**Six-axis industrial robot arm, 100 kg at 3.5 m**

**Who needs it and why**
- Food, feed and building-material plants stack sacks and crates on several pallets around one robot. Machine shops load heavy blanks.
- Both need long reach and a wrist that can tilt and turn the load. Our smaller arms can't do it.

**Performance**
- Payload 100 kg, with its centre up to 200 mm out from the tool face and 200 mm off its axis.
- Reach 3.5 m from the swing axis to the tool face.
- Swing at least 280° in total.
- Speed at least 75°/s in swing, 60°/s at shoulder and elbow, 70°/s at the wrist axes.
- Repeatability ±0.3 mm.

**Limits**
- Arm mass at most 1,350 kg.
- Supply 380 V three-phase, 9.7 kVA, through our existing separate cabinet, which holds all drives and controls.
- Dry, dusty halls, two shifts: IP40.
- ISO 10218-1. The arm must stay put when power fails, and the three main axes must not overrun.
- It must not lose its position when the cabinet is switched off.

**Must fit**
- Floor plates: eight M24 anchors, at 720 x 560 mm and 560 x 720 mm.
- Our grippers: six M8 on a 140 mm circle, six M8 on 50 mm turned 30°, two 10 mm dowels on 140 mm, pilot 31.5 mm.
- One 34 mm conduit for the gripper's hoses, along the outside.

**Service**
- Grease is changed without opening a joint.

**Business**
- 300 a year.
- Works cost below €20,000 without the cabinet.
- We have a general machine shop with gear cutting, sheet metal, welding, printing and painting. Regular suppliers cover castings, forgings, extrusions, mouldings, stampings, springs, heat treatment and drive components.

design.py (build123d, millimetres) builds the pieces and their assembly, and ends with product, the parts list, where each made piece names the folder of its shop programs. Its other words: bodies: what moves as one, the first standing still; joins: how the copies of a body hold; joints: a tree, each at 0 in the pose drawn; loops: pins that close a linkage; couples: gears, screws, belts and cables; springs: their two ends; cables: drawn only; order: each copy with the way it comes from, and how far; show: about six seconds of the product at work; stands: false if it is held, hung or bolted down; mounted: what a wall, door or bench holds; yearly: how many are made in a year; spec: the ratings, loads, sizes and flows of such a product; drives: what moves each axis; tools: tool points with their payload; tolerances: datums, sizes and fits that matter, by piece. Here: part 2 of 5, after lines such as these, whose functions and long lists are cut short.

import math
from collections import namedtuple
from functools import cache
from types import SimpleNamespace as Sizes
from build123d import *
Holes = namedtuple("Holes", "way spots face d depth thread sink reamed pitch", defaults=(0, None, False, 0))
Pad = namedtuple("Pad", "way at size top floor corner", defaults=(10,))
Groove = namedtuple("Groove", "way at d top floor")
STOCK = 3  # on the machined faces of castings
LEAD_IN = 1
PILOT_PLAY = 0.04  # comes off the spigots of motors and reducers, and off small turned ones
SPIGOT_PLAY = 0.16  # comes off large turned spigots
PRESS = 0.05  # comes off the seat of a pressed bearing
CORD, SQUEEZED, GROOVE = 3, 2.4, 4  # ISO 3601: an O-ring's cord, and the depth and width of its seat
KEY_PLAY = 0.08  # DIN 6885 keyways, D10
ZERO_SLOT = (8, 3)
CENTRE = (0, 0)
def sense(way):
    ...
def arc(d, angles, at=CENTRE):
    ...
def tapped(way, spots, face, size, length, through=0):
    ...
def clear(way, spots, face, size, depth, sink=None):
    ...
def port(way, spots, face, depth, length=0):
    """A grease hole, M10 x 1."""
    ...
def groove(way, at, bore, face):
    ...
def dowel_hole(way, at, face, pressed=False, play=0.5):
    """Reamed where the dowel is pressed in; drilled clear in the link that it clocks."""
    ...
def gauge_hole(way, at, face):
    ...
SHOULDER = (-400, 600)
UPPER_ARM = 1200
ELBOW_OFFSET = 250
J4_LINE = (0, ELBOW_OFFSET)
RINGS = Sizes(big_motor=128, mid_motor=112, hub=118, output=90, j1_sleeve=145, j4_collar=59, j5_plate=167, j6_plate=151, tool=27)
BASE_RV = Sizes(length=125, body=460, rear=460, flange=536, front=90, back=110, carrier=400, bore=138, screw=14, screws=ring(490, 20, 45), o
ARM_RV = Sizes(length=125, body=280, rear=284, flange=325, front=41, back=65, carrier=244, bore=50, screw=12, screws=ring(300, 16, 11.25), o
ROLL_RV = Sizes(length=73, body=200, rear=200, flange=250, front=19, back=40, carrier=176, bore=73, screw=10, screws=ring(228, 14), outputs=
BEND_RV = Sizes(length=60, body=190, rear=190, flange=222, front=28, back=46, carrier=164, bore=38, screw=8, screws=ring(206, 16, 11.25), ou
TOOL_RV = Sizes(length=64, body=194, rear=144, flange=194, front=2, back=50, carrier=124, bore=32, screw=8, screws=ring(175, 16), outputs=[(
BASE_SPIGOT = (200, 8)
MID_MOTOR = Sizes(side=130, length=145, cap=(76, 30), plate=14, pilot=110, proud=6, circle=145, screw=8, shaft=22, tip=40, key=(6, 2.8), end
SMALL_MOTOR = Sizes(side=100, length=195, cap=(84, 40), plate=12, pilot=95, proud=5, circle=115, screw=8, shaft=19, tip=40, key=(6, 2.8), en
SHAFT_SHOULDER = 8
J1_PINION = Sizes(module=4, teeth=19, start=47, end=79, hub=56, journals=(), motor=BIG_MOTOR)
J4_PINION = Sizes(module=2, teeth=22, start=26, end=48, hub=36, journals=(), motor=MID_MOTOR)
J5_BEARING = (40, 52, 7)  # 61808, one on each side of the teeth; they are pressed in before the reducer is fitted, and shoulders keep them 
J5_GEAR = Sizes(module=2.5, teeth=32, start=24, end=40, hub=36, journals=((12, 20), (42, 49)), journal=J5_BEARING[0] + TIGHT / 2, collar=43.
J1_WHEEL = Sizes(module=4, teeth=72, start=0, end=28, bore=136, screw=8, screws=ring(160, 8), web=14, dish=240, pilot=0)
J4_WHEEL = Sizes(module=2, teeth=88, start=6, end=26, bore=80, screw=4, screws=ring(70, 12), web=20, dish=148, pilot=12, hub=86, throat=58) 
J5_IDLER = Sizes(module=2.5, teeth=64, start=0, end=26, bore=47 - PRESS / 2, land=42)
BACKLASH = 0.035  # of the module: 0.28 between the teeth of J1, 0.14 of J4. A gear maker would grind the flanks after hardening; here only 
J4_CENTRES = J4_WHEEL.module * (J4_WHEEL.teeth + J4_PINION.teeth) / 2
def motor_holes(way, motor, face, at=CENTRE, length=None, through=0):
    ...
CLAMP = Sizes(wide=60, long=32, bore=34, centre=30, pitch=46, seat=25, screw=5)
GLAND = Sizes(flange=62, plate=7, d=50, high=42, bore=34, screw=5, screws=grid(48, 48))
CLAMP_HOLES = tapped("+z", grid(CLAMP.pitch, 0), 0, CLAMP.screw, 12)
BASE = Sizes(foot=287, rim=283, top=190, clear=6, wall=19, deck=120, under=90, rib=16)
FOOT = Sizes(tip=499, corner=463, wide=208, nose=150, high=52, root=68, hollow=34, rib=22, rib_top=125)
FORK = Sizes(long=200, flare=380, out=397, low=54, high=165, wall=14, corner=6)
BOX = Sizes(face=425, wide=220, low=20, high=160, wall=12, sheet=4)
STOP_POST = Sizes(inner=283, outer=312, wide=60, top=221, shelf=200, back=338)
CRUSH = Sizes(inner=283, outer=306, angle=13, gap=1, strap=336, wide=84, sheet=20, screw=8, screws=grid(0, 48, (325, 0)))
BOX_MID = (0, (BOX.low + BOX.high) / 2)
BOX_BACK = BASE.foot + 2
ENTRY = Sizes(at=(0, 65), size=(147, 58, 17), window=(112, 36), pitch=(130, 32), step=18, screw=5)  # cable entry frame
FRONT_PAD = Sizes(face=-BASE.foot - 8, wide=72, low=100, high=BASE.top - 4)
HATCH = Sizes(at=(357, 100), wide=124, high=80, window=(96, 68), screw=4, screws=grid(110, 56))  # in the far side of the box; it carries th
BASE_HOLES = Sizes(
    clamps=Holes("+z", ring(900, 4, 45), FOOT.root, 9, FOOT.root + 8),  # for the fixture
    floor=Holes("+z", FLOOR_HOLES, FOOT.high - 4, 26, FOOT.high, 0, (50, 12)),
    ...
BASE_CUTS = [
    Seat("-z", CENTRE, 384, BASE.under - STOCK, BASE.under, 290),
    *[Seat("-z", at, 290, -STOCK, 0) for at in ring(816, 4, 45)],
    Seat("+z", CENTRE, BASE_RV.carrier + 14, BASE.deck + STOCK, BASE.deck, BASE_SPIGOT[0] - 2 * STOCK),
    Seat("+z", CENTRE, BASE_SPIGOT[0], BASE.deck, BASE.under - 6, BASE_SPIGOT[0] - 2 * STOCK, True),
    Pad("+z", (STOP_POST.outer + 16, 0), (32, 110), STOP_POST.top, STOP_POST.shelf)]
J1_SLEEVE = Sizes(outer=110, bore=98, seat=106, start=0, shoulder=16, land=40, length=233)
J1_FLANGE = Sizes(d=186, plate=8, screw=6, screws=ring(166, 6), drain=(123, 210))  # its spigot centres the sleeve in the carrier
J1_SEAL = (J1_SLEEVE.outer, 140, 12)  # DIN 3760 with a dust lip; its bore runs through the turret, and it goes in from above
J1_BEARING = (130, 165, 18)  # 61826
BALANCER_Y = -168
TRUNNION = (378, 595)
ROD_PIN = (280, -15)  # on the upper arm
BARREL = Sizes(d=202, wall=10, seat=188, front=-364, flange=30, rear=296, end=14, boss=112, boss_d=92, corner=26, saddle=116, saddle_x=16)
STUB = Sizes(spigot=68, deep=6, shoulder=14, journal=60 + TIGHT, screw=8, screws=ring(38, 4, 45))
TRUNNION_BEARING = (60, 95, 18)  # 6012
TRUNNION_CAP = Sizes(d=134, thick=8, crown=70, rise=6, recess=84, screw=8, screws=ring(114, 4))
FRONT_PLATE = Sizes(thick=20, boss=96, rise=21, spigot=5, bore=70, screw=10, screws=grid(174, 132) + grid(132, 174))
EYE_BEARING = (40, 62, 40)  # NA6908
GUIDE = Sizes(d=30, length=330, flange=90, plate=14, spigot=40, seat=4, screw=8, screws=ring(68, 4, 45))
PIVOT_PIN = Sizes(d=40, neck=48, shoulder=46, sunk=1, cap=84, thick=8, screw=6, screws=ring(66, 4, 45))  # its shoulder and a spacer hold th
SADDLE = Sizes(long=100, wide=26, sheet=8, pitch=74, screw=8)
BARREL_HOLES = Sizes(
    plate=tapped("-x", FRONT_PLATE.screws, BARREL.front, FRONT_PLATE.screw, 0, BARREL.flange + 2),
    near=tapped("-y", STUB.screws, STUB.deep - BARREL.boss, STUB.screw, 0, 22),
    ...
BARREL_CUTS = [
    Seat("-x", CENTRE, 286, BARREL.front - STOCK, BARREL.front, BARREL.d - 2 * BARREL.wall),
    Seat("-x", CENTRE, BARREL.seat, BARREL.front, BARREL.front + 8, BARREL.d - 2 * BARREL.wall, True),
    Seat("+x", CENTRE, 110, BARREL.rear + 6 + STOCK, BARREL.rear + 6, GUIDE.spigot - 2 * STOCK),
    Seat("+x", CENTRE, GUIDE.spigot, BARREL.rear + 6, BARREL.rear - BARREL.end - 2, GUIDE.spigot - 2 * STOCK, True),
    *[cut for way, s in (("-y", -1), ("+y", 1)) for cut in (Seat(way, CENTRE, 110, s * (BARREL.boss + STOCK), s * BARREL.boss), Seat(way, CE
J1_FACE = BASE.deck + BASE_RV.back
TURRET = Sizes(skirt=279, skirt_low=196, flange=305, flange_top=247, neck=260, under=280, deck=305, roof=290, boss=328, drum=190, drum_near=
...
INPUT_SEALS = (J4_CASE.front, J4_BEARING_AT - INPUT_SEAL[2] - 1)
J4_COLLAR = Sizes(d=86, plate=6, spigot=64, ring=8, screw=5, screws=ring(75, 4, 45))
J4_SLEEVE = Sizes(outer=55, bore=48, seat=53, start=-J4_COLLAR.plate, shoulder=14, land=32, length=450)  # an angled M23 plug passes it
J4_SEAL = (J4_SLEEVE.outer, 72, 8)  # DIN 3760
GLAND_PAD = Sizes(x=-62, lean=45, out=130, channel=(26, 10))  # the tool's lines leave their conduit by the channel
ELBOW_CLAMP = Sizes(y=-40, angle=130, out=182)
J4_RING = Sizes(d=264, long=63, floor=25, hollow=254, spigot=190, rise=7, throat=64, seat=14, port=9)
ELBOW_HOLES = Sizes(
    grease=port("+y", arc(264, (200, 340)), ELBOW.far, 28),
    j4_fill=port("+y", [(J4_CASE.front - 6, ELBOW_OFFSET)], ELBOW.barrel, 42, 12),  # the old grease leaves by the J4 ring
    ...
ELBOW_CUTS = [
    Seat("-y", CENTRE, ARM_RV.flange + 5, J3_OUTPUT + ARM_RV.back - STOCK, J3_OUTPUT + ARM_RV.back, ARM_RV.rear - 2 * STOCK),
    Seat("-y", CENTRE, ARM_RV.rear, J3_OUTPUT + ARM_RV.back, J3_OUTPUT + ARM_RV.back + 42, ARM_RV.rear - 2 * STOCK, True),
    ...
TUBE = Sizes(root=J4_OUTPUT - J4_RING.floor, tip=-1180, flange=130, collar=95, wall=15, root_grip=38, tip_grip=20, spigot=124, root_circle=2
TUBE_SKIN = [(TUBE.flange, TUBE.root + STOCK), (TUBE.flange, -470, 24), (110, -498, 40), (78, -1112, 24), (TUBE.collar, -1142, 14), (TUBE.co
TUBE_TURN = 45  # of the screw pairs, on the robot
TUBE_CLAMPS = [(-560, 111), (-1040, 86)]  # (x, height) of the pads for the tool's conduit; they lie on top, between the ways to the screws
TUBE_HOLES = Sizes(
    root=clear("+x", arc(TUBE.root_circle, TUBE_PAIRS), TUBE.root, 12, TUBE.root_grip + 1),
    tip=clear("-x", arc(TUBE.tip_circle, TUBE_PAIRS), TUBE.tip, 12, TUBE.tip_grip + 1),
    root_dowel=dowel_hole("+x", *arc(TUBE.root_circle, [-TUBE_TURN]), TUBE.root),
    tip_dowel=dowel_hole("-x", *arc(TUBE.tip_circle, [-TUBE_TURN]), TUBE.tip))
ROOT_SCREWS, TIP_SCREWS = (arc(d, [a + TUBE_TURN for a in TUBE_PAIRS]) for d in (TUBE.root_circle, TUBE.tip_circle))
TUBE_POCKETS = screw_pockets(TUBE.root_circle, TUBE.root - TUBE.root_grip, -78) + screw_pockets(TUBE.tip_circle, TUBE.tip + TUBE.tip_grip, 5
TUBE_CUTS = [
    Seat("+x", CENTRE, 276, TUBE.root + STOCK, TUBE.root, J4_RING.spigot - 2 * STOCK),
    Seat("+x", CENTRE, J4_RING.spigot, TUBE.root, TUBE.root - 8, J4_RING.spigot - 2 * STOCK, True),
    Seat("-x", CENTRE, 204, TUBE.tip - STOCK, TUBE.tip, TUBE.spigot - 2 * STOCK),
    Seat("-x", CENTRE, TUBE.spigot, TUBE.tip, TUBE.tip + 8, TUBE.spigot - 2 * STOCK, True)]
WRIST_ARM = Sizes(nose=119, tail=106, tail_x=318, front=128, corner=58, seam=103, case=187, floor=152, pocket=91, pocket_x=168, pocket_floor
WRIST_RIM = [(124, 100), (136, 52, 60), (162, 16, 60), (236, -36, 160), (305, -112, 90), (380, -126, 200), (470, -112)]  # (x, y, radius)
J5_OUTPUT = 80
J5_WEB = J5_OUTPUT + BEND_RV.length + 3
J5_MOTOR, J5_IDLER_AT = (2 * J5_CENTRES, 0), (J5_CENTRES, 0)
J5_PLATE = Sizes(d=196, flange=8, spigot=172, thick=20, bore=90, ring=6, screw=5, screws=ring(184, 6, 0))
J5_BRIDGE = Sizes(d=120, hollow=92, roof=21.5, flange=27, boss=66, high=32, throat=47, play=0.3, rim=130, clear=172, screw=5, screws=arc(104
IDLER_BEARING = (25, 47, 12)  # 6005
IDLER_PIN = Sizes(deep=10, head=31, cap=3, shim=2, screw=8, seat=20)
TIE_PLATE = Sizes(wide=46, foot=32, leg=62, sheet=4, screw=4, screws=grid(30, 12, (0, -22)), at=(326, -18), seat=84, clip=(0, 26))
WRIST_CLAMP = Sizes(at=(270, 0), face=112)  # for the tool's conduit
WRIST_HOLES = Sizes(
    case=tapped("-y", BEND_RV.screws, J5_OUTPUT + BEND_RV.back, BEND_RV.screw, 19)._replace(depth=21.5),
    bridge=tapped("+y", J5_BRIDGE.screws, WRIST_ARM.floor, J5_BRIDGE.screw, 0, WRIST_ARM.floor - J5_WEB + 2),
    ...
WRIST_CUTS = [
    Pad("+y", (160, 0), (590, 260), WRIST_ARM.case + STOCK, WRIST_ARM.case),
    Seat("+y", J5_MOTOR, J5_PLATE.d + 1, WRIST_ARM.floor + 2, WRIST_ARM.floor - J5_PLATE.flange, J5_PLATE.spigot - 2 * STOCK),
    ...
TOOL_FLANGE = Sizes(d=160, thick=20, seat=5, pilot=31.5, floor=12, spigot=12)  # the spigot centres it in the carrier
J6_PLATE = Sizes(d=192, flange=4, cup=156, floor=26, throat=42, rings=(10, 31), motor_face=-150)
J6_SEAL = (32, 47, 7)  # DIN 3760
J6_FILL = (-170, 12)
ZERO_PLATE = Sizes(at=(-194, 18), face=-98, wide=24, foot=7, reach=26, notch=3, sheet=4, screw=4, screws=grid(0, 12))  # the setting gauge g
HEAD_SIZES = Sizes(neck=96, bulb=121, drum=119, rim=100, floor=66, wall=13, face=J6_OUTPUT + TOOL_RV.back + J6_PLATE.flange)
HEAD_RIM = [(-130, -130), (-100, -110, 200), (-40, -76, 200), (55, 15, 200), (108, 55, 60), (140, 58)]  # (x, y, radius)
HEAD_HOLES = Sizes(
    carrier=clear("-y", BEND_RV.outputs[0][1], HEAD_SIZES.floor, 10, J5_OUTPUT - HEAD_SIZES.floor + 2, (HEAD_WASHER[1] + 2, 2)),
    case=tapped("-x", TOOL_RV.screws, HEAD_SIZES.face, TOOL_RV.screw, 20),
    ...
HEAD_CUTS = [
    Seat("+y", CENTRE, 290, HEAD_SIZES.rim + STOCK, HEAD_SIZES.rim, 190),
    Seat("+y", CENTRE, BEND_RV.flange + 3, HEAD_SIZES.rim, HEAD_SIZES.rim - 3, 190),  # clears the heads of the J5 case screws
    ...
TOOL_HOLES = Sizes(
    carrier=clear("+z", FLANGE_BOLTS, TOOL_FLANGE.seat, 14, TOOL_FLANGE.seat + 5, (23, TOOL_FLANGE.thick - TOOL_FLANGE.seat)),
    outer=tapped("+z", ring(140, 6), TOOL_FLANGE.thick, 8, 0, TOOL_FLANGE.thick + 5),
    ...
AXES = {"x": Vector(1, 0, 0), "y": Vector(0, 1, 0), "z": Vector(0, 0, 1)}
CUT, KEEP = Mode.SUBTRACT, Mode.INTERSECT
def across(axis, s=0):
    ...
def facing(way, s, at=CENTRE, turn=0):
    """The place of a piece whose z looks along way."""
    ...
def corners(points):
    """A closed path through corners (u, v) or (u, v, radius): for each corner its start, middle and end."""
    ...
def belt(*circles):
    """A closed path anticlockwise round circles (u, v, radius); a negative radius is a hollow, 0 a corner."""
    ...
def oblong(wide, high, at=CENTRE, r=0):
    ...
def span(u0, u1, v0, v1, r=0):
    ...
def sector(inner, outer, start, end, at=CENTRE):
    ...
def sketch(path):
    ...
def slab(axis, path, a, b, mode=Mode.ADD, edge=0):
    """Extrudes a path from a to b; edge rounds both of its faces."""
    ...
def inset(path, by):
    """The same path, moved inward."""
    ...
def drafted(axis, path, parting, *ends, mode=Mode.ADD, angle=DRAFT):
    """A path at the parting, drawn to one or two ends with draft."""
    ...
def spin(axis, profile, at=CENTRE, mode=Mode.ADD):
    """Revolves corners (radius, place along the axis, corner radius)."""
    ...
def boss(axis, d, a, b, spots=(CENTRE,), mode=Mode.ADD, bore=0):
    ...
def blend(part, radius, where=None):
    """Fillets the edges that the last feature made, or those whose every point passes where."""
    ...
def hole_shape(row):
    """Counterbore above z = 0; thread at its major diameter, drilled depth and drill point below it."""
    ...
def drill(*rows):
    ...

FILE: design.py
def machine(cuts):
    for cut in cuts:
        up = sense(cut.way)
        if isinstance(cut, Pad):
            slab(cut.way[1], oblong(*cut.size, cut.at, cut.corner), cut.floor, cut.top + up, CUT)
        elif isinstance(cut, Groove):
            boss(cut.way[1], cut.d + GROOVE, cut.floor, cut.top + up, [cut.at], CUT, cut.d - GROOVE)
        else:
            r = cut.d / 2
            mouth = [(r, cut.top - up * LEAD_IN), (r + LEAD_IN + 0.5, cut.top + up * 0.5), (0, cut.top + up * 0.5)] if cut.fit else [(r, cut.top + up), (0, cut.top + up)]
            spin(cut.way[1], [(0, cut.floor), (r, cut.floor), *mouth], cut.at, CUT)


def finished(outside, room, cuts, holes):
    """A casting as it leaves the machines."""
    with BuildPart() as piece:
        add(outside)
        add(room, mode=CUT)
        machine(cuts)
        drill(*vars(holes).values())
    return piece.part


# ---- Castings: each has its outside with machining stock, and the room that its cores leave.
def on_drum(p):
    return abs(math.hypot(p.X, p.Y) - BASE.foot + (BASE.foot - BASE.rim) * (p.Z - BASE.clear) / (BASE.top - BASE.clear)) < 0.05


@cache
def base_outside():
    half, nose = FOOT.wide / 2, FOOT.nose / 2
    with BuildPart() as foot:
        drafted("z", corners([(240, -half), (FOOT.corner, -half, 16), (FOOT.tip, -nose, 16), (FOOT.tip, nose, 16), (FOOT.corner, half, 16), (240, half)]), -STOCK, FOOT.high, angle=2)
        fillet(foot.faces().sort_by(Axis.Z)[-1].edges(), 5)
        with BuildPart():
            drafted("z", span(240, 420, 7 - half, half - 7), FOOT.high - 3, FOOT.root + 4, angle=12)
            slab("y", corners([(230, FOOT.high - 4), (418, FOOT.high - 4), (270, FOOT.root), (230, FOOT.root)]), -half, half, KEEP)
        slab("y", corners([(230, BASE.clear), (312, BASE.clear), (317, -STOCK - 1), (230, -STOCK - 1)]), -half - 5, half + 5, CUT)
    with BuildPart() as gusset:
        drafted("z", span(270, 400, -FOOT.rib / 2, FOOT.rib / 2), FOOT.high - 5, FOOT.rib_top, angle=2)
        slab("y", corners([(260, FOOT.rib_top), (300, 84, 50), (400, FOOT.high - 4), (410, FOOT.high - 4), (410, 140), (260, 140)]), -20, 20, CUT)
    with BuildPart() as base:
        inner = BASE.rim - BASE.wall
        pad = BASE_RV.carrier / 2 + 3
        spin("z", [(0, BASE.clear), (BASE.foot, BASE.clear), (BASE.rim, BASE.top, 4), (inner, BASE.top, 3), (inner - 3, BASE.deck - 4, 10), (pad + 5, BASE.deck - 4), (pad, BASE.deck + STOCK), (0, BASE.deck + STOCK)])
        with PolarLocations(0, 4, 45):
            add(foot.part)
        blend(base, 6, lambda p: on_drum(p) and FOOT.high + 1 < p.Z < FOOT.root + 1)
        with PolarLocations(0, 4, 45):
            add(gusset.part)
        for side in (-1, 1):
            root = math.sqrt((BASE.rim - 8) ** 2 - (FORK.flare / 2) ** 2)
            with BuildPart(mode=Mode.ADD):
                slab("z", corners([(-FORK.flare / 2, side * root), (-FORK.long / 2, side * (BASE.foot + 25), 40), (-FORK.long / 2, side * FORK.out), (FORK.long / 2, side * FORK.out), (FORK.long / 2, side * (BASE.foot + 25), 40), (FORK.flare / 2, side * root)]), FORK.low, FORK.high, edge=4)
                slab("x", span(side * 150, side * (FORK.out - FORK.wall), FORK.low + FORK.wall, FORK.high - FORK.wall, FORK.corner), -FORK.flare, FORK.flare, CUT)
                boss("z", 2 * (BASE.rim - 10), 0, BASE.top, mode=CUT)
        slab("x", span(-BOX.wide / 2, BOX.wide / 2, BOX.low, BOX.high, 10), inner - 12, BOX.face)
        blend(base, 6, lambda p: on_drum(p) and p.X > 250 and abs(p.Y) < BOX.wide / 2 + 1 and BOX.low - 1 < p.Z < BOX.high + 1 and abs(p.Y) + abs(p.Z - BOX_MID[1]) > 60)
        post, pad = STOP_POST, FRONT_PAD
        slab("z", span(BASE.rim - 10, post.back, -CRUSH.wide / 2, CRUSH.wide / 2, 6), BOX.high - 4, BASE.top - 1)
        slab("z", span(post.outer, post.back, -CRUSH.wide / 2, CRUSH.wide / 2, 6), BASE.top - 2, post.shelf + STOCK)
        slab("z", span(post.inner, post.outer + STOCK, -post.wide / 2, post.wide / 2, 3), BASE.top - 2, post.top)
        slab("x", span(-pad.wide / 2, pad.wide / 2, pad.low, pad.high, 6), -BASE.rim + 12, pad.face)
        blend(base, 3)
        slab("z", oblong(2 * ZERO_SLOT[1], ZERO_SLOT[0], (pad.face, 0)), pad.low - 1, pad.high + 1, CUT)
    return base.part


@cache
def base_room():
    with BuildPart() as room:
        inner, bore = BASE.foot - BASE.wall - 2, BASE_SPIGOT[0] / 2 - STOCK
        under = BASE.under + 2
        spin("z", [(0, -STOCK), (inner, -STOCK), (inner - 2, under, 14), (194, under), (189, BASE.under - STOCK), (151, BASE.under - STOCK), (146, under), (bore, under), (bore, BASE.deck + STOCK), (0, BASE.deck + STOCK)])
        with BuildPart(mode=Mode.PRIVATE) as rib:
            slab("y", corners([(198, under + 1), (inner + 1, 24), (inner + 1, under + 1)]), -BASE.rib / 2, BASE.rib / 2)
        with PolarLocations(0, 8, 22.5):
            add(rib.part, mode=CUT)
        with BuildPart(mode=Mode.PRIVATE) as hollow:
            slab("z", span(BASE.foot + 2, 400, -FOOT.wide / 2 + 22, FOOT.wide / 2 - 22, 14), -STOCK, FOOT.hollow)
        with PolarLocations(0, 4, 45):
            add(hollow.part)
        lip = 20
        slab("x", span(-BOX.wide / 2 + BOX.wall, BOX.wide / 2 - BOX.wall, BOX.low + BOX.wall, BOX.high - BOX.wall, 22), BOX_BACK, BOX.face)
        slab("x", oblong(*ENTRY.window, ENTRY.at, 6), inner - 2 * lip, BASE.foot + lip)
        slab("y", oblong(*HATCH.window, HATCH.at, 4), BOX.wide / 2 - 2 * BOX.wall, BOX.wide / 2)
    return room.part


def make_base():
    return finished(base_outside(), base_room(), BASE_CUTS, BASE_HOLES)


@cache
def turret_outside():
    t, (sx, sz), (tx, tz) = TURRET, SHOULDER, TRUNNION
    with BuildPart() as skirt:
        boss("z", 2 * t.skirt, t.skirt_low, J1_FACE + 2, bore=BASE_RV.flange + 6)
        for start, end in ((194, 256), (168, 174), (276, 282), (14, 76), (96, 102), (-12, -6)):
            slab("z", corners([CENTRE, *arc(800, (start, end))]), t.skirt_low - 1, t.skirt_low + 22, CUT)
    with BuildPart() as near:
        slab("y", belt((-188, t.under + 6, 6), (256, t.under + 12, 12), (tx, tz, CHEEK.boss), (80, 640, -190), (-86, 350, 108)), NEAR_CHEEK, NEAR_CHEEK + CHEEK.thick, edge=5)
        slab("y", belt((-158, 338, 8), (256, 346, 8), (350, 500, 6), (tx, tz, -92), (288, 552, 4), (80, 640, -216), (-86, 350, 80)), NEAR_CHEEK - 1, NEAR_CHEEK + CHEEK.panel, CUT)
        blend(near, 3, lambda p: abs(p.Y - NEAR_CHEEK - CHEEK.panel) < 0.01)
        boss("y", TRUNNION_CAP.d + 6, NEAR_CHEEK - STOCK, NEAR_CHEEK + CHEEK.panel + 1, [TRUNNION])
        slab("y", oblong(64, 70, (TURRET_BRACKET_AT[0] - 28, TURRET_BRACKET_AT[1]), 6), NEAR_CHEEK - STOCK, NEAR_CHEEK + CHEEK.thick - 6)
        slab("y", oblong(40, 72, EYE_PLATE_AT, 6), NEAR_CHEEK - STOCK, NEAR_CHEEK + CHEEK.thick - 2)
    with BuildPart() as far:
        slab("y", belt((sx + 170, t.deck - 8, 0), (262, t.deck - 8, 0), (tx, tz, CHEEK.boss + 6), (120, 2192, -1500), (sx + 100, sz + 130, 0)), FAR_CHEEK - CHEEK.thick, FAR_CHEEK)
        slab("y", corners([(-150, t.under), (190, t.under), (250, 590, 60), (-150, 610, 60)]), FAR_CHEEK - CHEEK.thick - 1, FAR_CHEEK + 1, CUT)
        slab("y", corners([(sx + 110, sz + 112), (0, 674, 1500), (tx - 70, 666), (tx - 70, 684), (0, 692, 1500), (sx + 110, sz + 130)]), FAR_CHEEK - CHEEK.thick - 6, FAR_CHEEK + 26, edge=4)
        boss("y", TRUNNION_CAP.d + 6, FAR_CHEEK - 2, FAR_CHEEK + STOCK, [TRUNNION])
        boss("z", 30, 684, 708, [(130, FAR_CHEEK - 8)])
    with BuildPart() as turret:
        spin("z", [(0, J1_FACE - STOCK), (t.skirt - 9, J1_FACE - STOCK), (t.skirt - 9, J1_FACE - 5), (t.flange, J1_FACE - 5, 6), (t.flange, t.flange_top - 4, 8), (t.neck, t.flange_top + 3, 8), (t.neck, t.under + 2), (0, t.under + 2)])
        add(skirt.part)
        slab("z", corners([(-362, -122, 12), (-275, -215, 30), (-196, NEAR_CHEEK + 3, 10), (262, NEAR_CHEEK + 3), (325, -240, 30), (325, 130, 60), (130, 292, 60), (-130, 292, 60), (-362, 50, 30)]), t.under, t.deck, edge=4)
        blend(turret, 6)
        for y in (-112, -42, 28):
            slab("y", corners([(-356, t.under + 2), (-284, t.flange_top - 12), (-225, t.flange_top - 12), (-225, t.under + 2)]), y - 8, y + 8)
        slab("z", span(1 - t.flange, STOP_DOG.deep - t.flange, -STOP_DOG.wide / 2, STOP_DOG.wide / 2, 3), t.skirt_low, J1_FACE + 2)
        slab("z", oblong(2 * ZERO_SLOT[1], ZERO_SLOT[0], (-t.flange, 0)), t.skirt_low - 1, J1_FACE - 6, CUT)
        spin("z", [(0, t.deck - 2), (98, t.deck - 2), (96, t.boss - 8, 4), (80, t.boss, 4), (0, t.boss)])
        slab("z", oblong(186, 186, J1_MOTOR, 22), t.deck - 2, t.motor_seat + STOCK)
        blend(turret, 5)
        spin("y", [(0, t.drum_near), (t.drum, t.drum_near, 2), (t.drum, t.drum_far, 8), (118, t.drum_far, 12), (118, t.motor_face + STOCK), (0, t.motor_face + STOCK)], SHOULDER)
        slope = [(sx - 186, sz - 10), (sx - 168, sz - 100, 120), (-328, t.deck - 4)]
        slab("y", corners([*slope, (-300, t.deck - 4), (sx - 100, sz - 130), (sx - 150, sz - 10)]), t.drum_near + 2, t.drum_far - 2, edge=3)
        slab("y", corners([(sx - 100, sz - 140), (-325, t.deck - 4), (-214, t.deck - 4), (-214, sz - 60)]), FAR_CHEEK - CHEEK.thick - 4, FAR_CHEEK - 4)
        for x, low in ((-372, 345), (-307, t.deck - 3), (-255, t.deck - 3), (-216, t.deck - 3)):
            slab("y", span(x - 8, x + 8, low, sz + 14 - math.sqrt(max(t.drum ** 2 - (x + 8 - sx) ** 2, 900))), t.drum_near + 4, t.drum_far - 4)
        slab("y", corners([(sx - 170, sz - 3), (sx - 211, sz - 3, 4), (sx - 211, sz - 34, 4), (sx - 170, sz - 40)]), t.drum_far - 34, t.drum_far - 3)  # zero mark
        with BuildPart():
            slab("y", corners([(sx - 160, sz - 4), (sx - 197, sz - 4), (sx - 128, sz - 150), (sx - 110, sz - 120)]), t.drum_near + 1, t.drum_far - 12)
            boss("y", 2 * t.drum - 20, t.drum_near, t.drum_far, [SHOULDER], CUT)
        slab("y", sector(t.drum + 1, 250, -40, 5, SHOULDER), t.drum_near, -82, CUT)
        slab("y", sector(t.drum - 10, 236, -52, -40, SHOULDER), t.drum_near + 3, -76)  # backward stop
        slab("y", corners([(sx - 66, sz + 172), (sx + 2, sz + 182), (sx - 12, sz + 266, 6), (sx - 40, sz + 266, 6)]), -104, -76, edge=3)  # forward stop
        blend(turret, 5)
        add([near.part, far.part])
        slab("y", oblong(CLAMP.wide + 4, CLAMP.long + 6, TURRET_CLAMP.at, 5), t.drum_far - 12, TURRET_CLAMP.face)
        boss("y", 22, t.drum_far - 12, TURRET_CLAMP.face, [TURRET_EARTH])
    return turret.part


@cache
def turret_room():
    t, seat = TURRET, J2_OUTPUT + ARM_RV.back
    with BuildPart() as room:
        bore, race, seal = (d / 2 - STOCK for d in (BASE_RV.rear, J1_BEARING[1], J1_SEAL[1]))
        spin("z", [(0, J1_FACE - STOCK), (bore, J1_FACE - STOCK), (bore, t.roof, 3), (race, t.roof), (race, J1_BEARING_TOP - STOCK), (seal, J1_BEARING_TOP - STOCK), (seal, t.boss - 5), (seal + STOCK + 2, t.boss), (0, t.boss)])
        boss("z", 108, t.roof - 1, t.motor_seat + STOCK, [J1_MOTOR])
        lip, bore = ARM_RV.flange / 2 + 3.5, ARM_RV.rear / 2 - STOCK
        spin("y", [(0, t.drum_near), (lip, t.drum_near), (lip, seat - STOCK), (bore, seat - STOCK), (bore, seat + 40), (168, seat + 40, 10), (168, t.drum_far - 20, 10), (82, t.drum_far - 20, 10), (82, t.motor_face - 28, 10), (54, t.motor_face - 28), (54, t.motor_face + STOCK), (0, t.motor_face + STOCK)], SHOULDER)
        boss("y", CHEEK.bore, NEAR_CHEEK - STOCK, FAR_CHEEK + STOCK, [TRUNNION])
    return room.part


def make_turret():
    return finished(turret_outside(), turret_room(), TURRET_CUTS, TURRET_HOLES)


def arm_plan(wall=0):
    sweep = 3000
    return belt((0, 0, ARM.shoulder - wall), (ARM.waist + sweep, 680, -sweep - wall), (0, UPPER_ARM, ARM.elbow - wall), (-ARM.waist - sweep, 680, -sweep - wall))


@cache
def upper_arm_outside():
    with BuildPart() as arm:
        drafted("y", arm_plan(), ARM.parting, -350, -110)
        slab("x", corners(ARM_OUTSIDE + ARM_INSIDE), -250, 250, KEEP)
        fillet([e for e in arm.edges() if all((e @ f).Y < ARM.parting - 5 for f in (0, 0.5, 1)) and max(abs((e @ 0.5).X), -(e @ 0.5).Z, (e @ 0.5).Z - UPPER_ARM) > 100], ARM.edge)
        spin("y", [(0, ARM.parting + 30), (ARM.shoulder - 2, ARM.parting + 30), (ARM.shoulder - 3.5, ARM.shoulder_rim + STOCK), (0, ARM.shoulder_rim + STOCK)])
        for at, output, recess, inside, rim, ribs in ((CENTRE, J2_OUTPUT, ARM.shoulder_recess, 334, ARM.shoulder_rim, 90), (J3_AT, J3_OUTPUT, ARM.elbow_recess, 290, ARM.elbow_rim, 30)):
            floor = output - ARM.hub - HUB_PAD.deep
            crown = POST.face - STOCK if at == J3_AT else floor - 10
            with BuildPart(mode=CUT):
                spin("y", [(0, crown), (ARM.boss / 2 - 2, crown, 3), (ARM.boss / 2, floor, 3), (recess / 2 - 4, floor, 8), (recess / 2, floor - 115), (0, floor - 115)], at)
                with BuildPart(mode=Mode.PRIVATE) as rib:
                    drafted("y", span(40, recess / 2 + 5, -10, 10), floor + 1, floor - 8, angle=10)
                add([Pos(at[0], 0, at[1]) * Rot(0, -ribs - 120 * k, 0) * rib.part for k in range(3)], mode=CUT)
            spin("y", [(0, output - 6), (ARM.relief / 2 - 4, output - 6, 3), (ARM.relief / 2, output + 5), (inside / 2 - 1, output + 5, 4), (inside / 2 + 0.5, rim + STOCK + 1), (0, rim + STOCK + 1)], at, CUT)
        spin("y", [(0, POST.face - STOCK - 1), (18, POST.face - STOCK - 1), (14, POST.face + ARM.dimple), (0, POST.face + ARM.dimple)], J3_AT, CUT)
        for (x, y, z), way in ((LOW_BRACKET, -1), (HIGH_BRACKET, 1)):
            drafted("y", oblong(102, 48, (x, z + way * 22), 8), y + 24, y - STOCK, angle=3)
            blend(arm, 3)
        for at in ARM_WINDOWS:
            drafted("y", oblong(WINDOW_COVER.wide + 10, WINDOW_COVER.high + 10, at, 16), ARM.parting + 8, WINDOW_COVER.face + STOCK, angle=3)
        spin("y", [(0, ARM.parting + 18), (15, ARM.parting + 18), (13, WINDOW_COVER.face + STOCK), (0, WINDOW_COVER.face + STOCK)], ARM_EARTH)
        for a, b in ((NEAR_EAR, NEAR_EAR + EAR.thick), (BALANCER_Y + EAR.gap / 2, ARM.shoulder_rim + STOCK)):
            with BuildPart():
                slab("y", belt((125, -125, 0), (216, -135, -56), (*ROD_PIN, EAR.r), (245, 110, -66), (140, 105, 0)), a, b)
                boss("y", 2 * ARM.shoulder - 14, a, b, mode=CUT)
        boss("y", 88, NEAR_EAR - STOCK, NEAR_EAR + 1, [ROD_PIN])
    return arm.part


@cache
def upper_arm_room():
    w = ARM.wall
    with BuildPart() as room:
        drafted("y", arm_plan(w + 1), ARM.parting, -350, -110)
        slab("x", inset(corners(ARM_OUTSIDE + ARM_INSIDE), w + 1), -250, 250, KEEP)
        slab("y", span(-250, 250, 100, UPPER_ARM - 100), -350, -110, KEEP)
        boss("y", ARM.shoulder_recess + 2 * w + 4, -350, -110, mode=CUT)
        boss("y", ARM.elbow_recess + 2 * w + 8, -350, -110, [J3_AT], CUT)
        slab("y", oblong(70, 90, (J3_BUFFER[0], J3_BUFFER[1] + 25), 12), ARM.elbow_rim - 35, -100, CUT)
        for (x, y, z), way in ((LOW_BRACKET, -1), (HIGH_BRACKET, 1)):
            slab("y", oblong(96, 28, (x, z + way * 28), 12), -360, y + 27, CUT)
        for at in ARM_WINDOWS:
            drafted("y", oblong(90, 130, at, 44), -250, -170)
        boss("y", PIVOT_PIN.d - 2 * STOCK, NEAR_EAR - STOCK, ARM.shoulder_rim + STOCK, [ROD_PIN])
    return room.part


def make_upper_arm():
    p = HUB_PAD
    with BuildPart() as arm:
        add(finished(upper_arm_outside(), upper_arm_room(), ARM_CUTS, ARM_HOLES))
        for at, output, groups in HUBS:
            for a in groups:
                with BuildSketch(across("y", output - ARM.hub)) as pad:
                    add(sketch(sector(p.inner, p.outer, a - p.half, a + p.half, at)))
                    offset(amount=p.corner)
                extrude(pad.sketch, p.deep + 1, -AXES["y"], mode=CUT)
    return arm.part


def elbow_case(wall=0):
    e = ELBOW
    return corners([(e.case + wall, 150 + wall), (40, 150 + wall), (e.lobe - wall, 182 + wall, 12), (e.lobe - wall, 322 - wall / 2, 12), (70 - wall / 3, e.top - wall, 20), (-58 + wall / 2, e.top - wall, 12), (e.case + wall, 340 - wall / 2, 12)])


GLAND_PLACE = Pos(GLAND_PAD.x, 0, ELBOW_OFFSET + 32) * Rot(GLAND_PAD.lean, 0, 0) * Pos(0, 0, GLAND_PAD.out)
ELBOW_CLAMP_PLACE = Pos(0, ELBOW_CLAMP.y, 0) * Rot(0, ELBOW_CLAMP.angle, 0) * Pos(0, 0, ELBOW_CLAMP.out) * Rot(0, 0, 90)


@cache
def elbow_outside():
    e = ELBOW
    knee, foot = (e.nose, 20, 10), (-124, -118)
    with BuildPart() as cradle:
        slab("y", corners([(e.nose + 1, 252), (e.nose + 1, 21, 10), (foot[0] + 1, foot[1] + 1), (e.step + 20, -60), (e.step - 8, 252)]), -e.side + 4, e.far_side + 1)
        slab("x", corners([(-e.side, 270), (-e.side, -130), (e.far - 8, -130), (e.far - 8, -76), (e.far_side, 56, 20), (e.far_side, 270)]), e.nose - 5, 0, KEEP)
        slab("y", corners([(e.nose, 262, 6), knee, foot, (-20, -20), (-12, 200), (e.step - 8, 260, 60)]), -e.side, e.case + 6, edge=2)
        first, second, third, wall = -66, 8, 72, e.rib
        for path in (span(-e.side + wall, first, 56, 248, 8), span(-e.side + wall, first, -68, 56 - wall, 8), span(first + wall, second, -52, 200, 8),
                     corners([(second + wall, -40, 5), (third, 9, 8), (third, 200), (second + wall, 200)]), corners([(third + wall, 22, 5), (e.far_side - wall, 62, 8), (e.far_side - wall, 236), (third + wall, 236)])):
            slab("x", path, e.nose - 5, -e.drum - 2, CUT)
    with BuildPart() as elbow:
        spin("y", [(0, e.near), (e.drum, e.near, 3), (e.drum, e.far, 10), (120, e.far), (118, e.motor_face + STOCK), (0, e.motor_face + STOCK)])
        spin("x", [(0, e.front - STOCK), (e.barrel, e.front - STOCK), (e.barrel, e.step, 12), (0, e.step)], J4_LINE)
        add(cradle.part)
        slab("x", elbow_case(), e.step - 14, e.rear + STOCK)
        boss("x", J4_CASE.land - 1, J4_CASE.floor - J4_CASE.wall, e.rear + STOCK, [J4_LINE])
        boss("x", J4_CASE.land + 10, e.rear + STOCK, e.drum, [J4_LINE], CUT)  # the way of the wheel and the cover
        for x in e.lugs:
            slab("y", span(x - 12, x + 12, ELBOW_OFFSET + e.barrel - 14, e.lug, 5), -50, 50, edge=3)
            blend(elbow, 4)
        slab("y", corners([(-168, 9), (-160, 52), (-222, 52, 6), (-236, 12, 4)]), e.near + 2, -e.side + 4, edge=2)  # stop, forearm down
        slab("y", sector(e.drum - 8, 215, 7, 19), e.near + 4, e.near + 40)  # stop, forearm up
        with Locations(GLAND_PLACE):
            Box(GLAND.flange + 24, GLAND.flange + 2, 20, align=(Align.CENTER, Align.CENTER, Align.MAX))
            with Locations((-GLAND.bore / 2, 0, 0)):
                Box(GLAND.flange + 4, *GLAND_PAD.channel, align=(Align.MIN, Align.CENTER, Align.MAX), mode=CUT)
        with Locations(ELBOW_CLAMP_PLACE):
            Box(CLAMP.wide + 6, CLAMP.long + 6, 14, align=(Align.CENTER, Align.CENTER, Align.MAX))
    return elbow.part


@cache
def elbow_room():
    e, seat = ELBOW, J3_OUTPUT + ARM_RV.back
    with BuildPart() as room:
        lip, bore = ARM_RV.flange / 2 + 3.5, ARM_RV.rear / 2 - STOCK
        spin("y", [(0, e.near), (lip, e.near), (lip, seat - STOCK), (bore, seat - STOCK), (bore, seat + 40), (156, seat + 40, 8), (156, e.far - 26, 10), (54, e.far - 26), (54, e.motor_face + STOCK), (0, e.motor_face + STOCK)])
        slab("y", span(-120, 120, 141, 170), seat + 66, e.far, CUT)
        slab("y", span(0, 120, 126, 170), seat + 66, e.far, CUT)
        c, bore, dry = J4_CASE, ROLL_RV.rear / 2 - STOCK, e.barrel - e.wall - 2
        front, back, hub, throat = c.front + c.wall, c.floor - c.wall, INPUT_SEALS[1] - 4, c.throat / 2
        spin("x", [(0, e.front - STOCK), (bore, e.front - STOCK), (bore, c.front), (throat, c.front), (throat, front), (dry, front, 10), (dry, e.step - e.wall - 2, 10), (94, e.step - e.wall - 2), (94, back, 8), (c.hub / 2, back, 2), (c.hub / 2 - 2, hub, 2), (throat, hub),
                   (throat, J4_WHEEL_AT + STOCK), (c.hub / 2 - 5, J4_WHEEL_AT + STOCK), (c.hub / 2 - 4, c.floor), (c.d / 2, c.floor, 4), (c.d / 2, e.rear + STOCK), (0, e.rear + STOCK)], J4_LINE)
        slab("x", corners([(e.case + 15, 200, 10), (e.lobe - e.wall, 196, 10), (e.lobe - e.wall, 312, 10), (66, e.top - e.wall, 14), (-40, e.top - e.wall, 10), (e.case + 15, 315, 10)]), e.step + 2, back)
        slab("x", oblong(c.lobe + 16, c.lobe, (J4_CENTRES - 8, ELBOW_OFFSET), c.lobe / 2 - 1), c.floor, e.rear + STOCK)
        g, p = GREASE_POCKET, CHEEK_POCKET
        for way_out in (span(J4_CENTRES, e.lobe - g.wall, ELBOW_OFFSET - g.wide / 2, ELBOW_OFFSET + g.wide / 2, 4), span(-g.wide / 2, g.wide / 2, ELBOW_OFFSET + c.hub / 2, e.top - g.wall, 4)):
            slab("x", way_out, c.floor, c.floor + g.long)
        slab("y", corners([(x, z, p.corner) for x, z in ((p.front, p.low), (p.back, p.low), (p.back, p.tail), (p.front, p.high))]), p.wall - e.side, 0, edge=p.corner / 2)
    return room.part


def make_elbow_housing():
    with BuildPart() as elbow:
        add(finished(elbow_outside(), elbow_room(), ELBOW_CUTS, ELBOW_HOLES))
        add([place * Pos(*at) * hole_shape(row) for place, row in ((GLAND_PLACE, GLAND_HOLES), (ELBOW_CLAMP_PLACE, CLAMP_HOLES)) for at in row.spots], mode=CUT)
    return elbow.part


GLAND_HOLES = tapped("+z", GLAND.screws, 0, GLAND.screw, 10)
TUBE_CLAMP_PLACES = [Rot(-TUBE_TURN, 0, 0) * facing("+z", face, (x, 0), 90) for x, face in TUBE_CLAMPS]  # on the tube, before it is turned
WRIST_CLAMP_PLACE = facing("+z", WRIST_CLAMP.face, WRIST_CLAMP.at, 90)


def clamp_pad():
    """Cast on under a conduit clamp, which sits at z = 0."""
    with BuildPart() as pad:
        drafted("z", oblong(CLAMP.wide + 6, CLAMP.long + 6, CENTRE, 5), -16, 0, angle=3)
    return pad.part


@cache
def tube_outside():
    with BuildPart() as tube:
        spin("x", [(0, TUBE.root + STOCK), *TUBE_SKIN, (0, TUBE.tip - STOCK)])
        add([place * clamp_pad() for place in TUBE_CLAMP_PLACES])
    return tube.part


@cache
def tube_room():
    root, tip = J4_RING.spigot / 2 - STOCK, TUBE.spigot / 2 - STOCK
    with BuildPart() as room:
        spin("x", [(0, TUBE.root + STOCK), (root, TUBE.root + STOCK), (root, -530, 200), (78 - TUBE.wall + 3, -1040, 200), (tip, -1096, 100), (tip, TUBE.tip - STOCK), (0, TUBE.tip - STOCK)])
    return room.part


def make_forearm_tube():
    with BuildPart() as tube:
        add(finished(tube_outside(), tube_room(), TUBE_CUTS + TUBE_POCKETS, TUBE_HOLES))
        add([place * Pos(*at) * hole_shape(CLAMP_HOLES) for place in TUBE_CLAMP_PLACES for at in CLAMP_HOLES.spots], mode=CUT)
    return tube.part


def wrist_plan(wall=0):
    return belt((0, 0, WRIST_ARM.nose - wall), (WRIST_ARM.tail_x, 0, WRIST_ARM.tail - wall))


@cache
def wrist_opening():
    """All that lies beyond the rim of the motor pocket and before the J5 drum."""
    with BuildPart() as opening:
        drafted("z", corners([(-160, WRIST_RIM[0][1]), *WRIST_RIM, (470, -170), (-160, -170)]), 0, -150, 150)
    return opening.part


@cache
def wrist_outside():
    w = WRIST_ARM
    with BuildPart() as arm:
        lean = (w.nose - w.tail) / w.tail_x
        corner = (w.front + w.corner, (w.nose - w.corner - lean * (w.front + w.corner)) / math.sqrt(1 - lean * lean))
        slab("y", belt((*corner, w.corner), (corner[0], -corner[1], w.corner), (w.tail_x, 0, w.tail)), -140, w.seam + 1)
        add(wrist_opening(), mode=CUT)
        blend(arm, 4)
        slab("y", wrist_plan(), w.seam, w.case + STOCK)
        blend(arm, 6, lambda p: abs(p.Y - w.seam) < 0.01 and p.X > w.front - 1)
        spin("x", [(0, w.tail_x + 30), (w.collar, w.tail_x + 30), (w.collar, w.joint + STOCK), (TUBE.spigot / 2 + STOCK, w.joint + STOCK), (TUBE.spigot / 2 + STOCK, w.joint + 5), (0, w.joint + 5)])
        blend(arm, 22)
        drafted("z", span(-w.nose - 2, -w.nose + 5, w.seam + 11, w.seam + 35, 2), 0, -26, 26)  # the pad for the zero scale of J5
        add(WRIST_CLAMP_PLACE * clamp_pad())
    return arm.part


@cache
def wrist_room():
    """The motor pocket, and behind it the gear case and the way to the tube."""
    w, seat = WRIST_ARM, J5_OUTPUT + BEND_RV.back
    with BuildPart() as room:
        slab("y", belt((w.pocket_x + 16, w.pocket - 16, 16), (w.pocket_x + 16, 16 - w.pocket, 16), (w.tail_x, 0, w.pocket)), -140, w.pocket_floor)
        slab("y", wrist_plan(w.wall), w.floor, w.case + STOCK)
        boss("y", J5_PLATE.d + 4, w.floor, w.case + STOCK, [J5_MOTOR])
        boss("y", 36, w.floor, w.floor + STOCK, [J5_IDLER_AT], CUT)
        with BuildPart(mode=CUT):
            boss("y", J5_BRIDGE.rim, w.floor, w.floor + STOCK)
            boss("y", J5_BRIDGE.clear, w.floor, w.floor + STOCK, [J5_IDLER_AT], CUT)
        boss("y", J5_PLATE.spigot - 2 * STOCK, w.pocket_floor - 1, w.floor + 1, [J5_MOTOR])
        spin("y", [(0, w.seam - 4), (BEND_RV.flange / 2 - 1.5, w.seam - 4), (BEND_RV.flange / 2 - 1.5, seat - STOCK), (BEND_RV.rear / 2 - STOCK, seat - STOCK), (BEND_RV.rear / 2 - STOCK, J5_WEB), (J5_BRIDGE.throat / 2, J5_WEB), (J5_BRIDGE.throat / 2, w.floor + STOCK + 1), (0, w.floor + STOCK + 1)])
        spin("x", [(0, w.tail_x), (66, w.tail_x), (64, w.joint - 34, 10), (w.bore / 2, w.joint - 18, 10), (w.bore / 2, w.joint + 5), (0, w.joint + 5)])
        slab("y", span(TIE_PLATE.at[0] - TIE_PLATE.wide / 2 - 3, w.tail_x + 70, TIE_PLATE.seat, w.tail), TIE_PLATE.at[1] - TIE_PLATE.foot - 8, TIE_PLATE.at[1] + 6, CUT)
    return room.part


TIE_HOLES = tapped("+z", [(TIE_PLATE.at[0] + u, TIE_PLATE.at[1] + v) for u, v in TIE_PLATE.screws], WRIST_ARM.tail + 3, TIE_PLATE.screw, 0, WRIST_ARM.tail + 5 - TIE_PLATE.seat)


def make_wrist_arm():
    w, r = WRIST_ARM, (TUBE.spigot - SPIGOT_PLAY) / 2
    with BuildPart() as arm:
        add(finished(wrist_outside(), wrist_room(), WRIST_CUTS, WRIST_HOLES))
        spin("x", [(r, w.joint), (w.collar + 5, w.joint), (w.collar + 5, w.joint + 6), (r - LEAD_IN - 1, w.joint + 6), (r, w.joint + 5 - LEAD_IN)], mode=CUT)
        drill(TIE_HOLES)
    return arm.part


@cache
def head_opening():
    with BuildPart() as opening:
        drafted("z", corners([*HEAD_RIM, (170, 58), (170, -170), (-130, -170)]), 0, -150, 150)
    return opening.part


@cache
def head_outside():
    h = HEAD_SIZES
    with BuildPart() as head:
        spin("x", [(0, h.face - STOCK), (h.neck, h.face - STOCK), (h.neck, -140, 24), (h.bulb - 4, -112, 40), (h.bulb + 1, h.bulb, h.bulb - 4), (0, h.bulb)])
        slab("x", span(h.rim + STOCK - 1, 140, -140, 140), -220, 140, CUT)
        boss("y", 2 * h.drum, 0, h.rim + STOCK)
        add(head_opening(), mode=CUT)
        slab("y", span(h.face - STOCK, ZERO_PLATE.at[0] + ZERO_PLATE.foot + 2, ZERO_PLATE.at[1] - ZERO_PLATE.wide / 2 - 2, ZERO_PLATE.at[1] + ZERO_PLATE.wide / 2 + 2, 3), 8 - h.neck, ZERO_PLATE.face)
    return head.part

@cache
def head_room():
    h, bore = HEAD_SIZES, J6_PLATE.cup / 2 - STOCK
    with BuildPart() as room:
        inner = h.bulb - h.wall
        spin("x", [(0, h.face - STOCK), (bore, h.face - STOCK), (bore, -144, 10), (inner - 4, -106, 30), (inner + 1, inner, inner - 4), (0, inner)])
        boss("y", 2 * (h.drum - h.wall), 0, h.floor)
        slab("x", span(h.floor - 2, 140, -140, 140), -118, 140, CUT)
        slab("x", span(h.floor + 10, 140, -140, 140), -150, 0, CUT)
        boss("y", 102, -h.bulb - 5, -60, [(-50, 0)])
        boss("y", BEND_RV.body + 5, J5_OUTPUT + 4, h.rim + STOCK)
    return room.part


def make_wrist_head():
    return finished(head_outside(), head_room(), HEAD_CUTS, HEAD_HOLES)


@cache
def barrel_outside():
    b = BARREL
    with BuildPart() as barrel:
        spin("x", [(0, b.front), (b.d / 2, b.front), (b.d / 2, b.rear, 12), (50, b.rear), (47, b.rear + 6 + STOCK), (0, b.rear + 6 + STOCK)])
        slab("x", oblong(b.d + 2, b.d + 2, CENTRE, b.corner), b.front - STOCK, b.front + b.flange)
        blend(barrel, 0.8)
        boss("y", b.boss_d, -b.boss - STOCK, b.boss + STOCK)
        blend(barrel, 6)
        drafted("z", oblong(SADDLE.wide + 8, SADDLE.long + 6, (b.saddle_x, 0), 10), 70, b.saddle, angle=3)
        blend(barrel, 5)
    return barrel.part


@cache
def barrel_room():
    b, r = BARREL, BARREL.d / 2 - BARREL.wall
    with BuildPart() as room:
        spin("x", [(0, b.front - STOCK), (r, b.front - STOCK), (r, b.rear - b.end, 3), (GUIDE.spigot / 2 - STOCK, b.rear - b.end), (GUIDE.spigot / 2 - STOCK, b.rear + 6 + STOCK), (0, b.rear + 6 + STOCK)])
    return room.part


def make_balancer_barrel():
    return finished(barrel_outside(), barrel_room(), BARREL_CUTS, BARREL_HOLES)


# ---- Gears
def teeth(gear):
    """Involute teeth, 20 degrees; a tooth lies on +x."""
    m, z, angle = gear.module, gear.teeth, math.radians(20)
    pitch = m * z / 2
    base, tip, root = pitch * math.cos(angle), pitch + m, pitch - 1.25 * m

    def half(r):
        lean = math.acos(min(1, base / r))
        return (math.pi / 2 - BACKLASH) / z + math.tan(angle) - angle - math.tan(lean) + lean

    low, bend = max(base, root), 0.45 * m
    foot = half(low) + bend / root * (root + bend < low)
    radii = [low + (tip - low) * (k / 5) ** 1.5 for k in range(6)]
    edges = []
    for k in range(z):
        def at(r, a):
            return r * math.cos(math.tau * k / z + a), r * math.sin(math.tau * k / z + a)
        rise, fall = [at(r, -half(r)) for r in radii], [at(r, half(r)) for r in radii[::-1]]
        edges += [Edge.make_spline(rise), Edge.make_three_point_arc(rise[-1], at(tip, 0), fall[0]), Edge.make_spline(fall)]
        for side, start in ((-1, rise[0]), (1, fall[-1])):
            if root + bend < low:
                edges.append(Edge.make_three_point_arc(at(root, side * foot), at(root + 0.3 * bend, side * (half(low) + 0.3 * bend / root)), at(root + bend, side * half(low))))
            if root < low:
                edges.append(Edge.make_line(at(root + bend * (root + bend < low), side * half(low)), start))
        edges.append(Edge.make_three_point_arc(at(root, foot), at(root, math.pi / z), at(root, math.tau / z - foot)))
    return Face(Wire(edges))


def tip_radius(gear):
    return gear.module * (gear.teeth / 2 + 1)


def pinion_blank(gear):
    bore, sunk, well, hub, tip = gear.motor.shaft / 2, gear.motor.tip + 1, washer_d(gear.motor) / 2 + 1, gear.hub / 2, tip_radius(gear)
    neck, nose, top = [(hub, gear.start)], [], gear.end
    if gear.journals:
        ((a, b), (c, top)), journal, collar = gear.journals, gear.journal / 2, gear.collar / 2
        neck = [(hub, a), (journal - 0.5, a), (journal, a + 0.5), (journal, b), (collar, b), (collar, gear.start)]
        nose = [(collar, gear.end), (collar, c), (journal, c), (journal, top - 0.5), (journal - 0.5, top)]
    return [(bore + 0.5, SHAFT_SHOULDER), (hub - 0.5, SHAFT_SHOULDER), (hub, SHAFT_SHOULDER + 0.5), *neck, (tip, gear.start), (tip, gear.end), *nose, (well, top), (well, sunk), (bore, sunk), (bore, SHAFT_SHOULDER + 0.5)]


def washer_d(motor):
    return {35: 45, 22: 28}[motor.shaft]


def wheel_blank(gear):
    bore, tip = gear.bore / 2, tip_radius(gear)
    hub, inside = ([(gear.hub / 2, 0), (gear.hub / 2, gear.start)], [(gear.throat / 2, gear.web), (gear.throat / 2, gear.pilot), (bore, gear.pilot)]) if gear.pilot else ([], [(bore, gear.web)])
    return [(bore + 0.5, 0), *hub, (tip, gear.start), (tip, gear.end), (gear.dish / 2, gear.end), (gear.dish / 2, gear.web), *inside, (bore, 0.5)]


def idler_blank(gear=J5_IDLER):
    bore, land, wide = gear.bore / 2, gear.land / 2, IDLER_BEARING[2]
    return [(bore + 0.5, 0), (tip_radius(gear), 0), (tip_radius(gear), gear.end), (bore + 0.5, gear.end), (bore, gear.end - 0.5), (bore, gear.end - wide), (land, gear.end - wide), (land, wide), (bore, wide), (bore, 0.5)]


def wheel_holes(gear):
    return clear("+z", gear.screws, gear.web, gear.screw, gear.web - gear.pilot + 2)


def toothed(gear, blank):
    with BuildPart() as wheel:
        extrude(Plane.XY.offset(gear.start) * teeth(gear), gear.end - gear.start, (0, 0, 1))
        for a, b in ((blank[0][1], gear.start), (gear.end, max(z for _, z in blank))):
            if b > a:
                boss("z", 2 * tip_radius(gear), a, b)
        spin("z", [(r + (r >= tip_radius(gear)), z) for r, z in blank], mode=KEEP)
        if hasattr(gear, "motor"):
            wide, deep = gear.motor.key  # DIN 6885
            slab("z", span(0, gear.motor.shaft / 2 + deep, -(wide + KEY_PLAY) / 2, (wide + KEY_PLAY) / 2), 0, gear.motor.tip + 1, CUT)
        if hasattr(gear, "screws"):
            drill(wheel_holes(gear))
    return wheel.part


def make_j1_pinion():
    return toothed(J1_PINION, pinion_blank(J1_PINION))


def make_j4_pinion():
    return toothed(J4_PINION, pinion_blank(J4_PINION))


def make_j5_gear():
    return toothed(J5_GEAR, pinion_blank(J5_GEAR))


def make_j1_wheel():
    return toothed(J1_WHEEL, wheel_blank(J1_WHEEL))


def make_j4_wheel():
    return toothed(J4_WHEEL, wheel_blank(J4_WHEEL))


def make_j5_idler():
    return toothed(J5_IDLER, idler_blank())


# ---- Turned pieces: the outside and the bore as (diameter, from, to) along z, their holes, and O-ring grooves as (diameter of the mating bore, middle)
Turned = namedtuple("Turned", "outside bore holes grooves", defaults=((), (), ()))
EDGE = 0.5  # chamfer on the ends of turned diameters


def stepped(steps, inside=False):
    """(radius, z) along the steps, with a chamfer on each free corner."""
    way, line = -1 if inside else 1, []
    for k, (d, a, b) in enumerate(steps):
        for z, other, toward in ((a, steps[k - 1] if k else None, 1), (b, steps[k + 1] if k + 1 < len(steps) else None, -1)):
            free = other is None or way * (d - other[0]) > 2 * EDGE
            line += [(d / 2 - way * EDGE, z), (d / 2, z + toward * EDGE)][::toward] if free else [(d / 2, z)]
    return line


def turned(piece):
    with BuildPart() as part:
        line = stepped(piece.outside)
        spin("z", [(0, line[0][1]), *line, (0, line[-1][1])])
        if piece.bore:
            hollow = stepped(piece.bore, True)
            spin("z", [(0, hollow[0][1]), *hollow, (0, hollow[-1][1])], mode=CUT)
        for d, z in piece.grooves:
            boss("z", d + 2, z - GROOVE / 2, z + GROOVE / 2, mode=CUT, bore=d - 2 * SQUEEZED)
        if piece.holes:
            drill(*piece.holes)
    return part.part


def flange_holes(sizes, face, thick, way="+z", sink=None):
    return clear(way, sizes.screws, face, sizes.screw, thick + 3, sink)


PIN_LENGTH = EAR.gap + 2 * EAR.thick
CAP_SPIGOT = BALANCER_Y - NEAR_CHEEK - (BARREL.boss - STUB.deep) - STUB.shoulder - TRUNNION_BEARING[2]
IDLER_TOP = IDLER_PIN.deep + IDLER_PIN.shim + J5_IDLER.end + IDLER_PIN.cap
PLATE_FRONT = FRONT_PLATE.thick + FRONT_PLATE.rise
PIN_SHOULDER = NEAR_EAR - BALANCER_Y + EYE_BEARING[2] / 2
SPACER_LENGTH = FAR_EAR - BALANCER_Y - EYE_BEARING[2] / 2
STUB_LENGTH = STUB.shoulder + TRUNNION_BEARING[2]
J4_SEAL_AT = J4_RING.floor + J4_RING.rise - J4_SEAL[2]
BRIDGE_SEAT = J5_GEAR.journals[1][1] - J5_GEAR.journals[0][1] + J5_BRIDGE.play
SLEEVE_DRAIN = port("-z", arc(J1_FLANGE.drain[0], J1_FLANGE.drain[1:]), 0, J1_SLEEVE.shoulder + 3, 10)
SLEEVE_GROOVE = groove("+z", CENTRE, RINGS.j1_sleeve, J1_FLANGE.plate)
J6_CUP = J6_PLATE.motor_face - HEAD_SIZES.face
J6_PASSAGE = Holes("-x", [(-J6_FILL[1], J6_PLATE.motor_face - J6_FILL[0])], -J6_PLATE.cup / 2, 6, J6_PLATE.cup / 2 - 12)
RING_HOLES = (clear("+z", ROLL_RV.outputs[0][1], 12, 12, 14, (20, J4_RING.floor + J4_RING.rise - 12)), tapped("+z", ROOT_SCREWS, J4_RING.floor, 12, 0, J4_RING.floor + 8),
              dowel_hole("-z", ROLL_RV.dowel, 0), dowel_hole("+z", (TUBE.root_circle / 2, 0), J4_RING.floor, pressed=True), gauge_hole("+x", (0, J4_RING.port), J4_RING.d / 2),
              port("-y", [(0, J4_RING.port)], -J4_RING.d / 2, (J4_RING.d - J4_RING.throat) / 2 + 1, 12))
TURNED = Sizes(
    j4_ring=Turned([(J4_RING.d, J4_RING.floor - J4_RING.long, J4_RING.floor), (J4_RING.spigot - SPIGOT_PLAY, J4_RING.floor, J4_RING.floor + J4_RING.rise)],
                   [(J4_RING.hollow, J4_RING.floor - J4_RING.long, -4), (ROLL_RV.carrier, -4, 0), (RINGS.output + 2 * CORD, 0, SQUEEZED), (J4_RING.throat, SQUEEZED, J4_RING.seat), (J4_SEAL[1], J4_RING.seat, J4_RING.floor + J4_RING.rise)], RING_HOLES),
    j1_flange=Turned([(J1_FLANGE.d, 0, J1_FLANGE.plate), (BASE_RV.bore - PILOT_PLAY, J1_FLANGE.plate, J1_SLEEVE.shoulder)], [(J1_SLEEVE.seat, 0, J1_SLEEVE.shoulder)], [flange_holes(J1_FLANGE, J1_FLANGE.plate, J1_FLANGE.plate), SLEEVE_DRAIN]),
    j4_collar=Turned([(J4_COLLAR.d, J4_SLEEVE.start, 0), (J4_COLLAR.spigot - 2 * PILOT_PLAY, 0, J4_SLEEVE.shoulder)], [(J4_SLEEVE.seat, J4_SLEEVE.start, J4_SLEEVE.shoulder)],
                     [flange_holes(J4_COLLAR, J4_SLEEVE.start, J4_COLLAR.plate - 2, "-z")], [(J4_COLLAR.spigot, J4_COLLAR.ring)]),
    bridge=Turned([(J5_BRIDGE.d - PILOT_PLAY, 0, J5_BRIDGE.flange), (J5_BRIDGE.boss, J5_BRIDGE.flange, J5_BRIDGE.high)],
                  [(J5_BRIDGE.hollow, 0, J5_BRIDGE.roof), (J5_BEARING[1] - PRESS / 2, J5_BRIDGE.roof, BRIDGE_SEAT), (J5_BRIDGE.throat, BRIDGE_SEAT, J5_BRIDGE.high)], [flange_holes(J5_BRIDGE, J5_BRIDGE.flange, J5_BRIDGE.flange)]),
    j5_plate=Turned([(J5_PLATE.spigot - SPIGOT_PLAY, 0, J5_PLATE.thick - J5_PLATE.flange), (J5_PLATE.d, J5_PLATE.thick - J5_PLATE.flange, J5_PLATE.thick)],
                    [(RINGS.mid_motor + 2 * CORD, 0, SQUEEZED), (MID_MOTOR.pilot, SQUEEZED, MID_MOTOR.proud + 2), (J5_PLATE.bore, MID_MOTOR.proud + 2, J5_PLATE.thick)],
                    [motor_holes("-z", MID_MOTOR, 0, length=13), flange_holes(J5_PLATE, J5_PLATE.thick - 4, 4, sink=(9.5, 4))], [(J5_PLATE.spigot, J5_PLATE.ring)]),
    j6_plate=Turned([(J6_PLATE.cup - SPIGOT_PLAY, 0, J6_CUP), (J6_PLATE.d, J6_CUP, J6_CUP + J6_PLATE.flange)],
                    [(SMALL_MOTOR.pilot, 0, SMALL_MOTOR.proud + 1), (J6_SEAL[1], SMALL_MOTOR.proud + 1, SHAFT_SHOULDER + J6_SEAL[2]), (J6_PLATE.throat, SHAFT_SHOULDER + J6_SEAL[2], J6_PLATE.floor), (TOOL_RV.rear, J6_PLATE.floor, J6_CUP + J6_PLATE.flange)],
                    [motor_holes("-z", SMALL_MOTOR, 0, length=15), flange_holes(TOOL_RV, J6_CUP + J6_PLATE.flange, J6_PLATE.flange), J6_PASSAGE], [(J6_PLATE.cup, z) for z in J6_PLATE.rings]),
    tool_flange=Turned([(TOOL_RV.bore - PILOT_PLAY, -TOOL_FLANGE.spigot, 0), (TOOL_FLANGE.d, 0, TOOL_FLANGE.thick)], (), list(vars(TOOL_HOLES).values()), [(TOOL_RV.bore, -TOOL_FLANGE.spigot / 2)]),
    idler_pin=Turned([(IDLER_BEARING[0] - 0.02, 1, IDLER_TOP - IDLER_PIN.cap), (IDLER_PIN.head, IDLER_TOP - IDLER_PIN.cap, IDLER_TOP)],
                     (), [clear("+z", [CENTRE], IDLER_PIN.seat, IDLER_PIN.screw, IDLER_PIN.seat, (15, IDLER_TOP - IDLER_PIN.seat))]),
    stub=Turned([(STUB.spigot - PILOT_PLAY, 0, STUB.shoulder), (STUB.journal, STUB.shoulder, STUB_LENGTH)], (), [flange_holes(STUB, STUB_LENGTH - 10, STUB_LENGTH - 10, sink=(14, 10))]),
